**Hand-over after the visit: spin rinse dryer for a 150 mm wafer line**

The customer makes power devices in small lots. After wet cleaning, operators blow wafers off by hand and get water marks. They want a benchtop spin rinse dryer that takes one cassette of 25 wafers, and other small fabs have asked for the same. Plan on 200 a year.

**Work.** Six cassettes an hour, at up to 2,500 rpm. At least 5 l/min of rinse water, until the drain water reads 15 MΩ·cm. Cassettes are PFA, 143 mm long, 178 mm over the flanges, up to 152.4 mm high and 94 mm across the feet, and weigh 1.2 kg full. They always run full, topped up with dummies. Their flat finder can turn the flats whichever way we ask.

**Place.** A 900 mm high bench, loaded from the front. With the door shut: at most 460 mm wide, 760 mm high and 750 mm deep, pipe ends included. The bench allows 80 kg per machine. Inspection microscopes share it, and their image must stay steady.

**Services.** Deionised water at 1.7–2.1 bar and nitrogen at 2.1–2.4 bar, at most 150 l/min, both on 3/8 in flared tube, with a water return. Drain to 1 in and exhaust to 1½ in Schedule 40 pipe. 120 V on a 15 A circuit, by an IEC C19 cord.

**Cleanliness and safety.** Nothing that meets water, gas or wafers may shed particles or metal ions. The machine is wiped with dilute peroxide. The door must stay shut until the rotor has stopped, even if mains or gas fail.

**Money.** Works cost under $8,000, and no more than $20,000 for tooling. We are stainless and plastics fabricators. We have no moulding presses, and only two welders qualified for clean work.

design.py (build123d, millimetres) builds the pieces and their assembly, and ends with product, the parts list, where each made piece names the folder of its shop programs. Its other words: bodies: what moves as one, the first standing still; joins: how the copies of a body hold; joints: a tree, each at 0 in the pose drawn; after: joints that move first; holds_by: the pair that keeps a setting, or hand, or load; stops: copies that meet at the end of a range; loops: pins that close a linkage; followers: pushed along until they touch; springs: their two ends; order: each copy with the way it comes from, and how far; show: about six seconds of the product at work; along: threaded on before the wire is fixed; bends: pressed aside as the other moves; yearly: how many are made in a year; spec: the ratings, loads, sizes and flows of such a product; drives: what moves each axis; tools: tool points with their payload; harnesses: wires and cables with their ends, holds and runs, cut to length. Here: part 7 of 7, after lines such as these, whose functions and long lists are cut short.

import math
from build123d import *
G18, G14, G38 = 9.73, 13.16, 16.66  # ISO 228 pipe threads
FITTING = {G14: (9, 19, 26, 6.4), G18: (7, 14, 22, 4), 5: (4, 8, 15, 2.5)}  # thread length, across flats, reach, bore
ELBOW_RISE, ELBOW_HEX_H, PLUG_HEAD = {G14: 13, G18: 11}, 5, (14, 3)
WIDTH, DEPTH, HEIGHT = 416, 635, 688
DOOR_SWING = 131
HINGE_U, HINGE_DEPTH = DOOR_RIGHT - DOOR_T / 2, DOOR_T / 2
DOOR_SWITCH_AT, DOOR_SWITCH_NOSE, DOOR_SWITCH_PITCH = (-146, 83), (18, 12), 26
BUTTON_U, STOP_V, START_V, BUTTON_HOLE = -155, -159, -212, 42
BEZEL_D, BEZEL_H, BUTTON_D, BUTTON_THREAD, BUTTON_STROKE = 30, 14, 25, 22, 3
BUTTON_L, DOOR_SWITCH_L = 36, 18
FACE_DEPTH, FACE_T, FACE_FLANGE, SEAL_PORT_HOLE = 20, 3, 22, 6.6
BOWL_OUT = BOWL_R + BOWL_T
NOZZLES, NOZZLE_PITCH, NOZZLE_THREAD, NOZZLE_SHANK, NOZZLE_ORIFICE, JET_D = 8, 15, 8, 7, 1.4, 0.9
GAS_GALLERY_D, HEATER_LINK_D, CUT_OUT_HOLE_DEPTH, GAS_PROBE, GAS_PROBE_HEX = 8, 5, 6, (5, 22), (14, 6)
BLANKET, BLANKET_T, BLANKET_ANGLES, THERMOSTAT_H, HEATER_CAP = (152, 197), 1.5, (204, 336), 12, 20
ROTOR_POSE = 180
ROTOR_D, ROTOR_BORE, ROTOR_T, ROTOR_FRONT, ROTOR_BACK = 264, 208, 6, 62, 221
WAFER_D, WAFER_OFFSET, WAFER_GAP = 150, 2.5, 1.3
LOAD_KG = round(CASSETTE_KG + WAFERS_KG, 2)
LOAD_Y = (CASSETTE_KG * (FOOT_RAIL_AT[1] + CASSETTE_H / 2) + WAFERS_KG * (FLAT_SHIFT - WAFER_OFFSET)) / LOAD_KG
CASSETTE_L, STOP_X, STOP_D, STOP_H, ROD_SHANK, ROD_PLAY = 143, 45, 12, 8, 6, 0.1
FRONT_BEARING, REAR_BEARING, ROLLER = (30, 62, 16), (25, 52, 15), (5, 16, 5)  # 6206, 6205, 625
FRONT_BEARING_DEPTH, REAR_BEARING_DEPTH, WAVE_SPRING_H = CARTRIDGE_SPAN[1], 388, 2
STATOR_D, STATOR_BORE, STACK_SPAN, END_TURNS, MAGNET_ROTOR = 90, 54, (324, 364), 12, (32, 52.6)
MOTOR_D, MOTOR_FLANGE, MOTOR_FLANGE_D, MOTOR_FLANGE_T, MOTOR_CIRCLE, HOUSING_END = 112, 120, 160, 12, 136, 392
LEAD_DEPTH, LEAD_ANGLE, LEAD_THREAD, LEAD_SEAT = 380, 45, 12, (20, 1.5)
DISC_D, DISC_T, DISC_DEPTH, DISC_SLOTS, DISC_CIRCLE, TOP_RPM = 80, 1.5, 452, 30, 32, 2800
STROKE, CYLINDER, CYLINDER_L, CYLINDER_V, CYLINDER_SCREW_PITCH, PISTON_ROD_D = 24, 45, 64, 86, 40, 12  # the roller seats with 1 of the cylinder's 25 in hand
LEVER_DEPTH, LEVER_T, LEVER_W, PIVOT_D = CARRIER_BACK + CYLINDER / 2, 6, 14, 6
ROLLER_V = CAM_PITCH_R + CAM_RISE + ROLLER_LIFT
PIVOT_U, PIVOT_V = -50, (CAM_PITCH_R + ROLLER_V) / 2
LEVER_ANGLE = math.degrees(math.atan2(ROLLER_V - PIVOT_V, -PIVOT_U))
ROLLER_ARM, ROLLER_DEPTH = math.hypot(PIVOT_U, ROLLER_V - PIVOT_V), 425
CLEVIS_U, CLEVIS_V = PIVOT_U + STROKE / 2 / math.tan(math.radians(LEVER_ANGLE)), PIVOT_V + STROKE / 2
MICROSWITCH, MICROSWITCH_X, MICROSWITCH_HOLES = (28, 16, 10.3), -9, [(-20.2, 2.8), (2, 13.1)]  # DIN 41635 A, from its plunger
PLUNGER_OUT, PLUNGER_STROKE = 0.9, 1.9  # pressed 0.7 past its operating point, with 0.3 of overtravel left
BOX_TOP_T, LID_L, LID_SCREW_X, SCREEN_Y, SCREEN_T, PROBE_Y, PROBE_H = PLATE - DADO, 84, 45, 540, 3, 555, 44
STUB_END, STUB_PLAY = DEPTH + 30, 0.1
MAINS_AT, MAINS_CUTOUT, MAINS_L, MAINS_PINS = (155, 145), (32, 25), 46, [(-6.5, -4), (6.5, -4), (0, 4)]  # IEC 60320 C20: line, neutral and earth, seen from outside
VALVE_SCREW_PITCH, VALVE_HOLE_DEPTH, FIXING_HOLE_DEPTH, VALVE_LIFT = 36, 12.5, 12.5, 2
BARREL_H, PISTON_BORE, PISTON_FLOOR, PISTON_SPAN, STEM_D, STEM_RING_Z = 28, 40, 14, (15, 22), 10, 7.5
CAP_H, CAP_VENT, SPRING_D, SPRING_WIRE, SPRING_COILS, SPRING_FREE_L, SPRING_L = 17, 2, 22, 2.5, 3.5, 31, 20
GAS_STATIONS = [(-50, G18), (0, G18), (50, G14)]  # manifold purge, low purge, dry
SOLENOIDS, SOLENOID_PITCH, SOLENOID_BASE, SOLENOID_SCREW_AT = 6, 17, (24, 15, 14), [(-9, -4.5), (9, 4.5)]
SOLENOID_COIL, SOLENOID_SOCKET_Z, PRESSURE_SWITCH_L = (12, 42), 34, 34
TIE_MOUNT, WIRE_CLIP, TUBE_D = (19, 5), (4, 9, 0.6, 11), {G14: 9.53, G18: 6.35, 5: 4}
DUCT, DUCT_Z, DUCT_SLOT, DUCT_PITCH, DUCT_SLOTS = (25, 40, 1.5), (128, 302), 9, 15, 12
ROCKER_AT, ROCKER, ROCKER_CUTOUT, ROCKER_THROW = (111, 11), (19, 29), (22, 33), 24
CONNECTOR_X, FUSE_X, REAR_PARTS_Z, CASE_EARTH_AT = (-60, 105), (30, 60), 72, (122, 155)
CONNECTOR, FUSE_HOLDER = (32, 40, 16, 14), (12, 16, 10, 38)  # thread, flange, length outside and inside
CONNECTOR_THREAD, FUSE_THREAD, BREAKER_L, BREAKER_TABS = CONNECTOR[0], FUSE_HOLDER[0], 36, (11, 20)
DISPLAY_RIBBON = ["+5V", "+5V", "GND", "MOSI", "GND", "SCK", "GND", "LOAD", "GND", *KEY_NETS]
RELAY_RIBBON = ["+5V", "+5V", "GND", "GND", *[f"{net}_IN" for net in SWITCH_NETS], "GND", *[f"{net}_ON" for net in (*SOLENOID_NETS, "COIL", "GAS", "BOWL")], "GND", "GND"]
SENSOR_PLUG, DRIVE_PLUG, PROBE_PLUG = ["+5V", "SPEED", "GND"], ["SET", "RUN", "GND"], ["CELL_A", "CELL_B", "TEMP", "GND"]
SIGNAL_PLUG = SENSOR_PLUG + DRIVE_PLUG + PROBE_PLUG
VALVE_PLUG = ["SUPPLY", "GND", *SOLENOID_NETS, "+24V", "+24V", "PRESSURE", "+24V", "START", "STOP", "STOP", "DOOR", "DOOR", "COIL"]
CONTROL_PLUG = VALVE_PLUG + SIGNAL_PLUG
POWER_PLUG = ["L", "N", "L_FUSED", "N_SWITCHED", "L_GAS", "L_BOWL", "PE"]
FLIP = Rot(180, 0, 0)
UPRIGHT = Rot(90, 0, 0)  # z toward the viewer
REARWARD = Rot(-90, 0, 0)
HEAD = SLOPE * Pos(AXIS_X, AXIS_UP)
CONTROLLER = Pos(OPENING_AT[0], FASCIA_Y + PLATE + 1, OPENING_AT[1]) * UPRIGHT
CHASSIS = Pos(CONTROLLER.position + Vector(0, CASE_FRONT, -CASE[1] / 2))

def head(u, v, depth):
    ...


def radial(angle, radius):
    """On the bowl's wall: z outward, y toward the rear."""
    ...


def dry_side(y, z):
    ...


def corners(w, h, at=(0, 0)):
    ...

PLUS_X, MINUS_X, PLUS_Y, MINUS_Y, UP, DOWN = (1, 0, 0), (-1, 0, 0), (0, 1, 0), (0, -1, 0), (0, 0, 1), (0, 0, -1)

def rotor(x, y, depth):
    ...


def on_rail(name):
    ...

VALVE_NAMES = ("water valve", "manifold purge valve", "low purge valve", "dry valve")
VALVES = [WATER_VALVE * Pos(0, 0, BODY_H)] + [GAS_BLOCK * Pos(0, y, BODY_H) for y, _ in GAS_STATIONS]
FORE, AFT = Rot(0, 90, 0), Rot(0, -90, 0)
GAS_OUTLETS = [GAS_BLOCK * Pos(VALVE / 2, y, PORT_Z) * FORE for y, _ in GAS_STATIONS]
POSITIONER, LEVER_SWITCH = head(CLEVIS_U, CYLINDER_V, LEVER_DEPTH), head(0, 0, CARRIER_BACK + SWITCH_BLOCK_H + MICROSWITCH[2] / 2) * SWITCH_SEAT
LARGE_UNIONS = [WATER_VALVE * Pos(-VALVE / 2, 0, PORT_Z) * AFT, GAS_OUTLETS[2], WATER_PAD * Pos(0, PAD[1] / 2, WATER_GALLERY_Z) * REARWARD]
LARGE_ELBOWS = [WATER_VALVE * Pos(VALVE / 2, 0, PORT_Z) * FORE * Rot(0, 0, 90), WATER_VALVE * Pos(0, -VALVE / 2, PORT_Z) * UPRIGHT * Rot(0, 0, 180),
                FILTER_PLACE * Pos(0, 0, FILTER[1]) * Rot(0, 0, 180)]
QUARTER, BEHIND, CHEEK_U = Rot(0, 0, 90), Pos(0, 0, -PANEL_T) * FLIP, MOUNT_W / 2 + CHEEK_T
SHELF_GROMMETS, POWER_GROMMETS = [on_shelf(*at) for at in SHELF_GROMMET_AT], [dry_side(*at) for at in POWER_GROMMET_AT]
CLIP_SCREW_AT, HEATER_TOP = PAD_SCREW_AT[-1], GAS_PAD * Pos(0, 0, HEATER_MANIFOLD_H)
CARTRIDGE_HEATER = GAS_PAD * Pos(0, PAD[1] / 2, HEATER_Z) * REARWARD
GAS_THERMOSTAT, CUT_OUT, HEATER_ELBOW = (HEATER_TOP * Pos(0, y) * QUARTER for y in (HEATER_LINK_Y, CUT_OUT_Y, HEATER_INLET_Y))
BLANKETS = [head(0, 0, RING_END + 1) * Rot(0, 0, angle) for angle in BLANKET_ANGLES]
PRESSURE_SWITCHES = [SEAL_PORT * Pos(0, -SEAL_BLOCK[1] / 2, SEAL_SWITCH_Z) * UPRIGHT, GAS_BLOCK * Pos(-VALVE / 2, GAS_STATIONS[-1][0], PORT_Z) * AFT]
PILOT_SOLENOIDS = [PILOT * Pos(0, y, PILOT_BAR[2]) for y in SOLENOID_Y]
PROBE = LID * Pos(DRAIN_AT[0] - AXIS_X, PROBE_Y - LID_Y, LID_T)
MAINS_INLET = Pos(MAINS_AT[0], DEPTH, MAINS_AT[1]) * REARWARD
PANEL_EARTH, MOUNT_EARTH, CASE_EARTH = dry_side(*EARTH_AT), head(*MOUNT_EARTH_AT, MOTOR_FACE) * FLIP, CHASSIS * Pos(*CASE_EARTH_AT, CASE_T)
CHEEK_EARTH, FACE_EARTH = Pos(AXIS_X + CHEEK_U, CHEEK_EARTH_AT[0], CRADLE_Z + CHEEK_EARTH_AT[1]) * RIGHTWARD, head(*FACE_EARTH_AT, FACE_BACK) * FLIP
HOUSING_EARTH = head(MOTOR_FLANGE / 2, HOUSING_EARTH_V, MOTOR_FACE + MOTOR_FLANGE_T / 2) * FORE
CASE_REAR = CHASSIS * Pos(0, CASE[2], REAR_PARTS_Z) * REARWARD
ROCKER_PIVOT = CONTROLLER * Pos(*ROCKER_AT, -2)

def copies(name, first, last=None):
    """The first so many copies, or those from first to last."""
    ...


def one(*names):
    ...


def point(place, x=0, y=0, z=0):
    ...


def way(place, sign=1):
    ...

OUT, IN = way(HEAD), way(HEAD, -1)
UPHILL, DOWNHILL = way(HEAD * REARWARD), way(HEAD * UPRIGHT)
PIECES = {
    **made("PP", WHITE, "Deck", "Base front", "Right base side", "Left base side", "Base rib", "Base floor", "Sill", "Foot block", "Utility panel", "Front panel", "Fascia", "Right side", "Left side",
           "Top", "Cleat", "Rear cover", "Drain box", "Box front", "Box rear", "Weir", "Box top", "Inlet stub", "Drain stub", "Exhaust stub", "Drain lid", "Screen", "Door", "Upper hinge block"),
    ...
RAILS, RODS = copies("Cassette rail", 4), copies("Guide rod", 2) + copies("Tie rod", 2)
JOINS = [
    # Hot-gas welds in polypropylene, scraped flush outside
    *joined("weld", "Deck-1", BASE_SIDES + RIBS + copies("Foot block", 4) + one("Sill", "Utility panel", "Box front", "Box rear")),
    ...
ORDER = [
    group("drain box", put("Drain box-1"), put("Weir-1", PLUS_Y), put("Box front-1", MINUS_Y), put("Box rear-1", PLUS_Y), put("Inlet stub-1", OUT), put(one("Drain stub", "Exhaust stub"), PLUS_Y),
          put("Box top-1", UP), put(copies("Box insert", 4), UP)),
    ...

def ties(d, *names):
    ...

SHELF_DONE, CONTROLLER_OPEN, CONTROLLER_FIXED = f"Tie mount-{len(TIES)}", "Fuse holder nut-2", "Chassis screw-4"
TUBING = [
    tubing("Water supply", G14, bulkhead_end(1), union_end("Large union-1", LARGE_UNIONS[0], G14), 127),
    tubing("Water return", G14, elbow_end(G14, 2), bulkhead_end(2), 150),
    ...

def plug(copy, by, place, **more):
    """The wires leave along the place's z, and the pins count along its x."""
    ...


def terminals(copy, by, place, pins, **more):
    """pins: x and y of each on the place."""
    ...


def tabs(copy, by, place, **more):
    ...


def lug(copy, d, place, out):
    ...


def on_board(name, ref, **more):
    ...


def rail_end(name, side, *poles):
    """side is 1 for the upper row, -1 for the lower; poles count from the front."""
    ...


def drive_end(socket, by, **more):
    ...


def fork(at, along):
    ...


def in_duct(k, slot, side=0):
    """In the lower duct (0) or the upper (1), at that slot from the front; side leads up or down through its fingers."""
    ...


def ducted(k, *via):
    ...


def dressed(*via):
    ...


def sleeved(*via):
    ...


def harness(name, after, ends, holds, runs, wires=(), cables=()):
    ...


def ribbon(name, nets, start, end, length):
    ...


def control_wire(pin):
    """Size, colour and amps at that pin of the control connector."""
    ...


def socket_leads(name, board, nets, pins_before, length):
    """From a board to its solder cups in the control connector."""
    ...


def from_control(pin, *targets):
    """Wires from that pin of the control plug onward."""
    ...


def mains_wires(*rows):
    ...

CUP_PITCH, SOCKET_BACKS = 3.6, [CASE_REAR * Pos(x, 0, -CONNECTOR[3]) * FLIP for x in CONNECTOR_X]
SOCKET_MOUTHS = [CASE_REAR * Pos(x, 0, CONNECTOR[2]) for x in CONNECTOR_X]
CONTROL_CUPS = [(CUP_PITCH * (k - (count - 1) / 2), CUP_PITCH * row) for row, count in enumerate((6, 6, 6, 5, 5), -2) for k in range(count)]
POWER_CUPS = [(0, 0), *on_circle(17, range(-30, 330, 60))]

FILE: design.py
MAINS_WIRES = {
    "L": ("AWG14 black", 11.4), "N": ("AWG14 white", 11.4), "PE": ("AWG14 green-yellow",), "L_SWITCHED": ("AWG14 black", 11.4), "N_SWITCHED": ("AWG14 white", 11.4),
    "L_FUSED": ("AWG16 black", 4.1), "L_DRIVE": ("AWG16 black", 3.6), "L_HEAT": ("AWG16 brown", 7.3), "L_GAS": ("AWG16 red", 3.1), "L_GAS_PROVED": ("AWG16 red", 3.1), "L_BOWL": ("AWG16 grey", 4.2),
    "N_DRIVE": ("AWG16 white", 3.6), "N_SUPPLY": ("AWG16 white", 0.5), "N_HEATER": ("AWG18 PTFE white", 3.1), "BLANKET": ("AWG18 PTFE grey", 2.1),
    **{net: ("AWG18 PTFE red", 3.1) for net in ("THERMOSTAT", "CUT_OUT", "CARTRIDGE")},
}
MOTOR_LEAD = head(0, 0, LEAD_DEPTH) * radial(LEAD_ANGLE, 0)
MOTOR_CORES = [("U", "red", 3.5), ("V", "white", 3.5), ("W", "black", 3.5), ("PE", "green-yellow", 0), *[(net, f"{colour} 0.14 mm2", 0.02) for net, colour in
               (("HALL 5V", "blue"), ("HALL 0V", "grey"), ("HALL A", "brown"), ("HALL B", "orange"), ("HALL C", "yellow"))]]
CLIP_EYE = HEATER_TOP * Pos(*CLIP_SCREW_AT) * Pos(WIRE_CLIP[3], 0, WIRE_CLIP[0] / 2 + WIRE_CLIP[2])
# The strip's ways: 1, 2, 8 and 15 earth, joined by the rail; 3 to 7 switched neutral and 9 and 10 fused line, joined by jumpers; 11 gas heater; 12 blankets; 13 line; 14 neutral
STRIP = "Terminal strip"

CONTROLLER_WIRING = [
    ribbon("Display ribbon", DISPLAY_RIBBON, on_board("Display", "J1", exit=DOWN), on_board("Logic", "J1", exit=MINUS_Y), 50),
    ribbon("Relay ribbon", RELAY_RIBBON, on_board("Logic", "J2", exit=PLUS_Y), on_board("Relay", "J2", exit=MINUS_Y), 54),
    socket_leads("Valve leads", on_board("Relay", "J1"), VALVE_PLUG, 0, 100),
    socket_leads("Signal leads", on_board("Logic", "J3"), SIGNAL_PLUG, len(VALVE_PLUG), 148),
    harness("Controller mains", CONTROLLER_OPEN,
            {"socket": terminals("Power connector-1", "solder", SOCKET_BACKS[1], POWER_CUPS),
             "breaker": terminals("Power breaker-1", "spade 6.3", CONTROLLER * Pos(*ROCKER_AT, -BREAKER_L - 4) * FLIP, corners(*BREAKER_TABS)),
             **{f"fuse {k}": tabs(f"Fuse holder-{k}", "spade 6.3", CASE_REAR * Pos(x, 0, -FUSE_HOLDER[3]) * FLIP) for k, x in enumerate(FUSE_X, 1)},
             "relays": on_board("Relay", "J3"), "earth": lug("Chassis earth stud-1", 4, CASE_EARTH, MINUS_Y)},
            {"rear": fork(point(CHASSIS, CONNECTOR_X[1], 170, 66), PLUS_Y), "front": fork(point(CHASSIS, 85, 110, 55), PLUS_X), "fuses": fork(point(CHASSIS, 47, 140, 68), PLUS_Y)},
            [["socket", 58, "rear", 70, "front", 54, "fuses", 52, "fuse 1"], ["fuses", 50, "fuse 2"], ["front", 75, "breaker"], ["front", 80, point(CHASSIS, 62, 108, 30), "relays"],
             ["rear", 120, point(CHASSIS, 122, 115, 28), "earth"]],
            mains_wires(("L", "socket.1", "breaker.1"), ("N", "socket.2", "breaker.2"), ("PE", "socket.7", "earth.1"), ("N_SWITCHED", "breaker.4", "socket.4"),
                        ("L_SWITCHED", "breaker.3", "fuse 2.1"), ("L_SWITCHED", "fuse 2.1", "fuse 1.2"), ("L_FUSED", "fuse 1.1", "socket.3"),
                        ("L_HEAT", "fuse 2.2", "relays.2"), ("L_GAS", "relays.1", "socket.5"), ("L_BOWL", "relays.3", "socket.6"))),
]
CABINET_WIRING = [
    harness("Motor cable", SHELF_DONE,
            {"motor": plug("Motor stator-1", "lead", MOTOR_LEAD * Pos(0, 0, STATOR_D / 2 - 4), pitch=0.6), "drive": drive_end("motor", "Micro-Fit 2x5", fitted_in_place=True)},
            {"gland": {"by": "Motor gland-1", "at": point(MOTOR_LEAD, z=MOTOR_D / 2 + 12), "along": way(MOTOR_LEAD)}},
            [["motor", 27, "gland", 110, point(POWER_GROMMETS[0]), "drive"]],
            cables=[{"kind": "9x0.5 screened motor cable", "d": 6, "from": "motor", "to": "drive", "cores": [[net, str(k), str(k), colour, amps] for k, (net, colour, amps) in enumerate(MOTOR_CORES, 1)]}]),
    harness("Mains lead", SHELF_DONE,
            {"inlet": terminals("Mains inlet-1", "spade 6.3", MAINS_INLET * Pos(0, 0, -MAINS_L - 4) * FLIP, [(x, -y) for x, y in MAINS_PINS]), "strip": rail_end(STRIP, -1, 13, 14, 15)}, {},
            [["inlet", 115, point(MAINS_INLET, -24, -10, -92), "strip"]], mains_wires(*[(net, f"inlet.{k}", f"strip.{k}") for k, net in enumerate(("L", "N", "PE"), 1)])),
    harness("Panel earth", SHELF_DONE, {"strip": rail_end(STRIP, -1, 2), "stud": lug("Earth stud-1", 5, PANEL_EARTH, MINUS_Y)}, {},
            [dressed("strip", 114, point(dry_side(522.5, DUCT_Z[0]), 0, 14, 14), point(dry_side(522.5, DUCT_Z[0]), 0, -16, 14), "stud")], mains_wires(("PE", "strip.1", "stud.1"))),
    harness("Bowl earth", SHELF_DONE, {"cradle": lug("Earth stud-2", 5, CHEEK_EARTH, MINUS_Y), "bowl": lug("Earth stud-3", 5, FACE_EARTH, DOWNHILL)}, {},
            [["cradle", 100, "bowl"]], mains_wires(("PE", "cradle.1", "bowl.1"))),
    harness("Supply links", SHELF_DONE,
            {"strip 7": rail_end(STRIP, -1, 7, 8, 9), "strip 10": rail_end(STRIP, -1, 10, 11, 12), "contactor": rail_end("Contactor", -1, 3, 4, 5), "supply": rail_end("Power supply", -1, 1, 2, 3)},
            {"rear": fork(in_duct(0, 9), PLUS_Y), "front": fork(in_duct(0, 7), PLUS_Y)},
            [dressed("strip 10", 84, in_duct(0, 11), "rear"), ducted(0, "rear", 30, "front"), dressed("front", 141, in_duct(0, 3), in_duct(0, 3, 2), point(on_rail("Power supply"), -5, -62, 74), "supply"),
             dressed("strip 7", 69, in_duct(0, 10), "rear"), dressed("front", 95, in_duct(0, 6), in_duct(0, 6, 2), point(on_rail("Contactor"), 9, -62, 64), "contactor")],
            mains_wires(("N_SUPPLY", "strip 7.1", "supply.2"), ("PE", "strip 7.2", "supply.1"), ("L_FUSED", "strip 7.3", "supply.3"),
                        *[(net, f"strip 10.{k}", f"contactor.{k}") for k, net in enumerate(("L_FUSED", "L_GAS_PROVED", "L_BOWL"), 1)])),

    harness("Loads", SHELF_DONE,
            {"strip 1": rail_end(STRIP, 1, 1, 2, 3), "strip 4": rail_end(STRIP, 1, 4, 5, 6), "contactor": rail_end("Contactor", 1, 3, 4, 5), "drive": drive_end("mains", "pluggable 5.08 4", fitted_in_place=True),
             "earth": lug("Earth screw-1", 5, MOUNT_EARTH, PLUS_X), "motor earth": lug("Earth screw-2", 5, HOUSING_EARTH, IN),
             "cartridge": plug("Cartridge heater-1", "lead", CARTRIDGE_HEATER * Pos(0, 0, HEATER_CAP), pitch=4),
             **{name: tabs(copy, "flag 6.3", at * Pos(0, 0, THERMOSTAT_H), out=way(HEATER_TOP * FORE))
                for name, copy, at in (("thermostat", "Gas thermostat-1", GAS_THERMOSTAT * Pos(0, 0, GAS_PROBE_HEX[1])), ("cut-out", "Thermal cut-out-1", CUT_OUT))},
             **{f"blanket {k}": plug(f"Heater blanket-{k}", "lead", at * Pos(BOWL_OUT + 4, 0, 2 - BLANKET[0]) * FLIP * QUARTER, pitch=4) for k, at in enumerate(BLANKETS, 1)}},
            {"rear": fork(in_duct(1, 7), PLUS_Y), "middle": fork(in_duct(1, 5), PLUS_Y), "mouth": fork(in_duct(1, 0), PLUS_Y), "clip": {"by": "Wire clip-1", "at": point(CLIP_EYE), "along": OUT},
             "heater": fork(point(CARTRIDGE_HEATER, 35, 0, 55), way(CARTRIDGE_HEATER * FORE)), "limits": fork(point(CLIP_EYE, 12, -32, 8), OUT),
             **ties(5, "right post"), **ties(6, "mount side", "mount right"), **ties(4.3, "mount left", "left post")},
            [dressed("strip 4", 86, in_duct(1, 9), "rear"), ducted(1, "rear", 30, "middle", 75, "mouth"), dressed("strip 1", 69, in_duct(1, 8), "rear"),
             dressed("contactor", 95, point(on_rail("Contactor"), 9, 62, 64), in_duct(1, 6, -2), in_duct(1, 6), "middle"), dressed("middle", 94, in_duct(1, 4), in_duct(1, 4, 2), "drive"),
             sleeved("mouth", 112, "right post", 110, point(BLANKETS[1], BOWL_OUT + 8, 0, -200), "blanket 2"), sleeved("right post", 150, "heater", 70, "clip"), ["clip", 37, "limits", 100, "thermostat"],
             ["heater", 55, "cartridge"], ["limits", 46, "cut-out"], ["mount right", 45, "earth"], ["mount side", 135, "motor earth"],
             sleeved("mouth", 125, "mount side", 72, "mount right", 107, "mount left", 140, point(head(-CHEEK_U, -55, 322)), "left post", 110, point(BLANKETS[0], BOWL_OUT + 8, 0, -200), "blanket 1")],
            mains_wires(("L_DRIVE", "contactor.1", "drive.1"), ("N_DRIVE", "strip 1.3", "drive.2"), ("PE", "strip 1.1", "drive.3"), ("PE", "strip 1.2", "earth.1"), ("PE", "drive.4", "motor earth.1"),
                        ("THERMOSTAT", "contactor.2", "thermostat.1"), ("CUT_OUT", "thermostat.2", "cut-out.1"), ("CARTRIDGE", "cut-out.2", "cartridge.1"), ("N_HEATER", "cartridge.2", "strip 4.3"),
                        *[row for k in (1, 2) for row in (("BLANKET", "contactor.3", f"blanket {k}.1"), ("N_HEATER", f"blanket {k}.2", f"strip 4.{k}"))])),
    harness("Controller power", CONTROLLER_FIXED,
            {"plug": plug("Power connector-1", f"M23 {len(POWER_PLUG)}", SOCKET_MOUTHS[1]), "gas switch": tabs("Pressure switch-2", "flag 6.3", PRESSURE_SWITCHES[1] * Pos(0, 0, PRESSURE_SWITCH_L), out=UP),
             "strip 7": rail_end(STRIP, 1, 7, 9), "strip 11": rail_end(STRIP, 1, 11, 12), "strip 13": rail_end(STRIP, 1, 13, 14, 15)},
            {"neck": fork(point(SOCKET_MOUTHS[1], z=76), PLUS_Y), **ties(10.8, "power plug", "dry 1", "dry 2"), **ties(6.3, "shelf right", "shelf left")},
            [sleeved("plug", 12, "neck", 115, "power plug", 150, point(SHELF_GROMMETS[4]), "dry 1", 112, "dry 2"), sleeved("neck", 115, "shelf right", 112, "shelf left", 150, point(SHELF_GROMMETS[0]), "gas switch"),
             *[dressed("dry 2", length, in_duct(1, slot, 2), in_duct(1, slot, -2), end) for length, slot, end in ((136, 10, "strip 7"), (134, 11, "strip 11"), (136, 12, "strip 13"))]],
            mains_wires(("L_GAS_PROVED", "gas switch.2", "strip 11.1"), *[(net, f"plug.{k}", end) for k, (net, end) in enumerate(
                zip(POWER_PLUG, ("strip 13.1", "strip 13.2", "strip 7.2", "strip 7.1", "gas switch.1", "strip 11.2", "strip 13.3")), 1)])),
    harness("Control", "Duct cover-2",
            {"plug": terminals("Control connector-1", f"M23 {len(CONTROL_PLUG)}", SOCKET_MOUTHS[0], [(x, -y) for x, y in CONTROL_CUPS], at=point(SOCKET_MOUTHS[0])),
             "supply": rail_end("Power supply", 1, 2, 3), "coil": rail_end("Contactor", 1, 1, 2),
             "drive": drive_end("signals", "pluggable 3.81 3"), "sensor": on_board("Sensor", "J1"), "probe": plug("Resistivity probe-1", "M12 4", PROBE * Pos(0, 0, PROBE_H)),
             **{f"solenoid {k}": plug(f"Pilot solenoid-{k}", "JST XH 2", at * Pos(SOLENOID_COIL[0] / 2, 0, SOLENOID_SOCKET_Z) * FORE * QUARTER, keyed="numbered sleeves, and each lead's place on the loom")
                for k, at in enumerate(PILOT_SOLENOIDS, 1)},
             "seal switch": tabs("Pressure switch-1", "flag 6.3", PRESSURE_SWITCHES[0] * Pos(0, 0, PRESSURE_SWITCH_L), out=IN),
             **{name: tabs(f"{name.title()} switch-1", "spade 4.8", head(BUTTON_U, v, FACE_DEPTH + BUTTON_L) * FLIP) for name, v in (("stop", STOP_V), ("start", START_V))},
             "lever": tabs("Lever switch-1", "spade 4.8", LEVER_SWITCH * Pos(MICROSWITCH_X, MICROSWITCH[1]) * REARWARD),
             "door": tabs("Door switch-1", "spade 4.8", head(*DOOR_SWITCH_AT, FACE_DEPTH + DOOR_SWITCH_L) * FLIP * QUARTER)},
            {**{f"tap {k}": fork(point(PILOT_SOLENOIDS[k - 1], 32, 20, SOLENOID_SOCKET_Z), UP) for k in range(2, SOLENOIDS + 1)},
             "dry side": fork(point(POWER_GROMMETS[1], 0, 0, 12), PLUS_X), "rail": fork(point(on_rail("Contactor"), -14, 95, 66), UP), "buttons": fork(point(head(BUTTON_U + 15, STOP_V - 10, 110)), OUT),
             **ties(10.2, "control plug"), **ties(7.8, "left bay 1", "left bay 2"), **ties(5.6, "shelf rear", "right bay 1", "right bay 2"), **ties(5.3, "left bay 3"), **ties(4.9, "shelf valves"),
             **ties(4.2, "left bay 4", "left bay 5", "left heel", "left cheek 1", "left cheek 2"), **ties(3.4, "face low", "face high", "lever lead"),
             **ties(3, "right bay 3", "right bay 4", "seal lead 1", "seal lead 2")},
            [sleeved("plug", 112, "control plug", 145, point(SHELF_GROMMETS[2]), "left bay 1", 112, "left bay 2", 112, "left bay 3", 95, "left bay 4", 97, "left bay 5",
                     120, "left heel", 56, "left cheek 1", 112, "left cheek 2", 48, "buttons", 125, "face low", 122, "face high"),
             ["left bay 1", 80, "lever lead", 115, "lever"], ["left bay 2", 130, "probe"], ["left bay 3", 130, "sensor"], ["buttons", 45, "stop"], ["buttons", 65, "start"], ["face high", 100, "door"],
             sleeved("control plug", 55, "shelf valves", 120, point(SHELF_GROMMETS[1]), f"tap {SOLENOIDS}"), *[[f"tap {k + 1}", SOLENOID_PITCH, f"tap {k}"] for k in range(2, SOLENOIDS)],
             *[[f"tap {k}", 36, f"solenoid {k}"] for k in range(2, SOLENOIDS + 1)], ["tap 2", 50, "solenoid 1"],
             sleeved("right bay 2", 145, "right bay 3", 125, "right bay 4", 145, "seal lead 1", 137, "seal lead 2"), ["seal lead 2", 150, "seal switch"],
             sleeved("control plug", 110, "shelf rear", 130, point(SHELF_GROMMETS[3]), "right bay 1", 102, "right bay 2", 75, point(POWER_GROMMETS[1], z=-3), "dry side", 95, "rail"), ["rail", 60, "supply"],
             ["dry side", 55, "drive"], ["rail", 55, "coil"]],
            [*from_control(1, "supply.1", "supply.2", *[f"solenoid {k}.2" for k in range(1, SOLENOIDS + 1)], f"solenoid {SOLENOIDS}.1", "seal switch.1", "seal switch.2", "stop.1", "start.2", "stop.2",
                           "door.1", "door.2", "coil.1", "coil.2", "sensor.1", "sensor.2", "sensor.3", "drive.1", "lever.1", "drive.3"),
             ["RUN_PROVED", "lever.2", "drive.2", *control_wire(CONTROL_PLUG.index("RUN") + 1)],
             *[["+24V", start, end, *control_wire(CONTROL_PLUG.index("+24V") + 1)] for start, end in [("stop.1", "start.1"), *[(f"solenoid {k + 1}.1", f"solenoid {k}.1") for k in range(1, SOLENOIDS)]]]],
            [{"kind": "4x0.14 screened cable", "d": 4.2, "from": "plug", "to": "probe",
              "cores": [[net, str(len(CONTROL_PLUG) - len(PROBE_PLUG) + k), str(k), colour, 0.001] for k, (net, colour) in enumerate(zip(PROBE_PLUG, ("brown", "white", "blue", "black")), 1)]}]),
]

# Supplies and loads, each with its harness
#   120 V 11.4 A: inlet, terminal strip (Mains lead), power connector (Controller power), 16 A rocker breaker and both fuses (Controller mains)
#   120 V, 7 A fuse: 24 V supply and contactor pole 1 (Supply links), motor drive (Loads), stator with 3 phases of 3.5 A and Hall sensors (Motor cable)
#   120 V, 10 A fuse, gas relay: pressure switch 2 (Controller power), contactor pole 2, thermostat, thermal cut-out and cartridge heater, 3.1 A (Loads)
#   120 V, 10 A fuse, bowl relay: contactor pole 3 and both blankets, 4.2 A (Loads)
#   24 V 2.5 A from the rail supply: relay board with its 1.5 A fuse (Control, Valve leads); its transistors drive six pilot solenoids and the contactor's coil, 0.1 A each.
#     The coil is fed through the stop switch and the door switch, so either cuts motor and heaters; optocouplers read both, the start switch and pressure switch 1, which proves the door seal (Control)
#   5 V 1 A from the relay board: logic board (Relay ribbon), display board (Display ribbon); speed sensor, resistivity probe, and the drive's speed and run inputs (Signal leads, Control).
#     The run line passes the lever switch, so the motor starts only with the positioner withdrawn
#   Earth: inlet to terminal strip; from there power panel (Panel earth), 24 V supply (Supply links), drive, cradle and motor housing (Loads), stator core and cable screen (Motor cable),
#     face plate and bowl (Bowl earth), controller chassis (Controller power, Controller mains)
product = {
    "name": "Spin rinse dryer",
    "yearly": 200,
    "pieces": PIECES,
    "bodies": {
        "cabinet": one("Deck"),  # with the head, which floats on its isolators
        "rotor": one("Rotor ring", "Rotor plate", "Rotor stem", "Drive pin", "Rotor bolt", "Bolt O-ring", "Pilot O-ring", "Motor shaft", "Retainer", "Shaft spacer", "Spacer O-ring", "Motor magnet rotor",
                     "Circlip", "Front bearing inner ring", "Rear bearing inner ring", "Ferrofluid seal sleeve", "Cam", "Cam screw", "Speed disc", "Counterweight")
                 + RAILS + RODS + one("Wafer rod", "Rod lug", "Rod sleeve") + copies("Lug screw", 2) + copies("Ledge", 2) + copies("Cassette stop", 2) + copies("Disc screw", 3),
        "door": one("Door", "Window", "Door seal", "Seal root", "Window O-ring", "Handle", "Door magnet", "Magnet screw", "Door plug") + copies("Window washer", 4) + copies("Window screw", 4) + copies("Handle screw", 3),
        "positioner rod": one("Positioner rod", "Clevis pin") + ["Lever clip-2"],
        "lever": one("Lever", "Roller spacer", "Roller inner ring", "Roller screw"),
        "roller": one("Roller outer ring"),
        "switch plunger": one("Lever switch plunger"),
        **{name: [f"{piece}-{k}" for piece in ("Valve piston", "Poppet", "Stem O-ring", "Piston O-ring")] for k, name in enumerate(VALVE_NAMES, 1)},
        "stop button": one("Stop button"),
        "start button": one("Start button"),
        "power rocker": one("Power rocker"),
    },
    "joins": JOINS,
    "joints": [
        {"name": "spin", "type": "hinge", "on": "cabinet", "moves": "rotor", "at": point(head(0, 0, FRONT_BEARING_DEPTH + FRONT_BEARING[2] / 2)), "axis": OUT},
        {"name": "door", "type": "hinge", "on": "cabinet", "moves": "door", "at": point(head(HINGE_U, 0, HINGE_DEPTH)), "axis": UPHILL, "range": [0, DOOR_SWING], "holds_by": "hand"},  # its weight shuts it, and the inflated seal locks it during a run
        {"name": "positioner", "type": "slide", "on": "cabinet", "moves": "positioner rod", "at": point(POSITIONER), "axis": DOWNHILL, "range": [0, STROKE], "after": {"spin": 360 - ROTOR_POSE}},  # it turns the rotor there by the cam
        {"name": "lever", "type": "hinge", "on": "cabinet", "moves": "lever", "at": point(head(PIVOT_U, PIVOT_V, LEVER_DEPTH)), "axis": IN},
        {"name": "roller", "type": "hinge", "on": "lever", "moves": "roller", "at": point(head(0, ROLLER_V, ROLLER_DEPTH + ROLLER[2] / 2)), "axis": OUT},
        {"name": "lever switch", "type": "slide", "on": "cabinet", "moves": "switch plunger", "at": point(LEVER_SWITCH), "axis": way(LEVER_SWITCH * UPRIGHT), "range": [0, PLUNGER_STROKE]},
        *[{"name": name, "type": "slide", "on": "cabinet", "moves": name, "at": point(at, z=STEM_RING_Z), "axis": MINUS_X, "range": [0, VALVE_LIFT]} for name, at in zip(VALVE_NAMES, VALVES)],
        *[{"name": name, "type": "slide", "on": "cabinet", "moves": f"{name} button", "at": point(head(BUTTON_U, v, FACE_DEPTH)), "axis": IN, "range": [0, BUTTON_STROKE]}
          for name, v in (("stop", STOP_V), ("start", START_V))],
        {"name": "power", "type": "hinge", "on": "cabinet", "moves": "power rocker", "at": point(ROCKER_PIVOT), "axis": MINUS_X, "range": [0, ROCKER_THROW], "holds_by": one("Power breaker", "Power rocker")},
    ],
    "stops": [
        {"joint": "door", "at": 0, "between": one("Door", "Bowl ring")},
        {"joint": "door", "at": DOOR_SWING, "between": one("Door", "Front panel")},
        *[{"joint": name, "at": 0, "between": [f"Poppet-{k}", "Gas valve block-1" if k > 1 else "Water valve body-1"]} for k, name in enumerate(VALVE_NAMES, 1)],
        *[{"joint": name, "at": VALVE_LIFT, "between": [f"Valve piston-{k}", f"Valve cap-{k}"]} for k, name in enumerate(VALVE_NAMES, 1)],
    ],
    "loops": [{"between": ["lever", "positioner rod"], "type": "slot", "at": point(head(CLEVIS_U, CLEVIS_V, LEVER_DEPTH)), "axis": OUT, "along": way(HEAD * Rot(0, 0, LEVER_ANGLE) * FORE)}],
    "followers": [{"joint": "lever switch", "between": one("Lever switch plunger", "Lever"), "toward": 1}],
    "springs": [{"copy": f"Valve spring-{k}", "from": [name, point(at, z=PISTON_SPAN[1])], "to": ["cabinet", point(at, z=PISTON_SPAN[1] + SPRING_L)]}
                for k, (name, at) in enumerate(zip(VALVE_NAMES, VALVES), 1)],
    "bends": [[f"Diaphragm-{k}", f"Poppet-{k}"] for k in range(1, 5)],
    "drives": [
        {"joint": "spin", "by": one("Motor stator", "Motor magnet rotor"), "rated": 1.27, "peak": 3.8, "speed": TOP_RPM * 6, "brake": False},  # with or without mains, the drive's resistor brakes it from top speed in 11 s
        {"joint": "positioner", "by": one("Positioner cylinder", "Positioner rod"), "rated": 140, "peak": 165, "speed": 50, "brake": False},
        *[{"joint": name, "by": [f"Valve cylinder-{k}", f"Valve piston-{k}"], "rated": 247, "peak": 283, "speed": 20, "brake": False} for k, name in enumerate(VALVE_NAMES, 1)],
    ],
    "tools": [{"on": "Rotor plate-1", "at": point(rotor(0, LOAD_Y, ROTOR_BACK - STOP_H - CASSETTE_L / 2)), "payload_kg": LOAD_KG}],  # a PFA cassette with 25 wafers, at their centre of mass
    "harnesses": TUBING + CONTROLLER_WIRING + CABINET_WIRING,
    "order": ORDER,
    "show": [
        {"move": {"power": ROCKER_THROW, "low purge valve": VALVE_LIFT}, "seconds": 0.2},
        {"move": {"spin": 180}, "seconds": 0.4},
        {"move": {"positioner": STROKE}, "seconds": 0.5},
        {"move": {"door": 115}, "seconds": 1},
        {"move": {"door": 0}, "seconds": 0.9},
        {"move": {"start": BUTTON_STROKE}, "seconds": 0.15},
        {"move": {"start": 0, "positioner": 0, "water valve": VALVE_LIFT}, "seconds": 0.5},
        {"move": {"spin": 900}, "seconds": 1.2, "steady": True},
        {"move": {"spin": 1260, "water valve": 0, "manifold purge valve": VALVE_LIFT}, "seconds": 0.4, "steady": True},
        {"move": {"spin": 2340, "manifold purge valve": 0, "dry valve": VALVE_LIFT}, "seconds": 1.2, "steady": True},
        {"move": {"positioner": STROKE, "dry valve": 0}, "seconds": 0.5},
    ],
    "spec": {
        "size": [WIDTH, STUB_END, HEIGHT],
        "grams": 68000,
        "wafer": WAFER_D, "rpm": TOP_RPM, "volts": 120, "watts": 1370, "bar": 2.4, "range_c": [20, 100],
        "mates": [["Drain stub-1", "1 in Schedule 40 pipe"], ["Exhaust stub-1", "1 1/2 in Schedule 40 pipe"], *[[copy, "flare fitting 3/8"] for copy in copies("Bulkhead union", 3)],
                  ["Mains inlet-1", "IEC 60320 C20"], ["Rotor plate-1", "cassette nest 150", point(rotor(0, 0, ROTOR_BACK - STOP_H)), OUT]],
        "wetted": one("Bowl ring", "Bowl shell", "Bowl back", "Bowl hub", "Sump", "Spout", "Window", "Door seal", "Seal root", "Bowl seal", "Rotor ring", "Rotor plate", "Rotor stem", "Rotor bolt",
                      "Shaft spacer", "Drive pin", "Bolt O-ring", "Pilot O-ring", "Spacer O-ring", "Water manifold", "Heater manifold", "Water valve body", "Gas valve block", "Bleed jet", "Check valve")
                  + copies("Ledge", 2) + copies("Cassette stop", 2) + copies("Manifold pad", 2) + copies("Bulkhead union", 3) + copies("Large union", 3) + copies("Large elbow", 3) + one("Heater elbow")
                  + RAILS + RODS + one("Wafer rod", "Rod lug", "Rod sleeve") + copies("Lug screw", 2) + copies("Nozzle", NOZZLES) + copies("Swirl disc", NOZZLES) + copies("Manifold gasket", 2) + copies("Poppet", 4) + copies("Diaphragm", 4),
        "meets": ["DI water", "N2", "dilute H2O2"],
        "hot": {"Cartridge heater-1": 130, "Heater blanket-1": 70, "Heater blanket-2": 70},  # the cartridge at its thread; its sheath in the gas reaches about 450
        "work": [{"drive": "positioner", "by": "fluid", "out": "lever", "travel": round(2 * LEVER_ANGLE), "newtons": 9000, "rated": 140}],
        "loads": [{"in": copy, "bar": 2.4} for copy in one("Water manifold", "Water valve body")] + [{"in": copy, "bar": 3.3} for copy in one("Heater manifold", "Gas valve block")],  # the gas side with the relief valve blowing
        "flows": [{"of": "water", "bar": 2.1, "in": point(LARGE_UNIONS[0], z=20), "out": point(LARGE_ELBOWS[0], 20, 0, ELBOW_RISE[G14]),
                   "open": {"water valve": VALVE_LIFT}, "shut": {"water valve": 0}, "bore": 5},
                  *[{"of": "nitrogen", "bar": 2.4, "in": point(LARGE_ELBOWS[2], 20, 0, ELBOW_RISE[G14]), "out": point(outlet, z=-FITTING[port][0] - 2),
                     "open": {name: VALVE_LIFT}, "shut": {name: 0}, "bore": 5} for name, outlet, (_, port) in zip(VALVE_NAMES[1:], GAS_OUTLETS, GAS_STATIONS)]],
    },
}
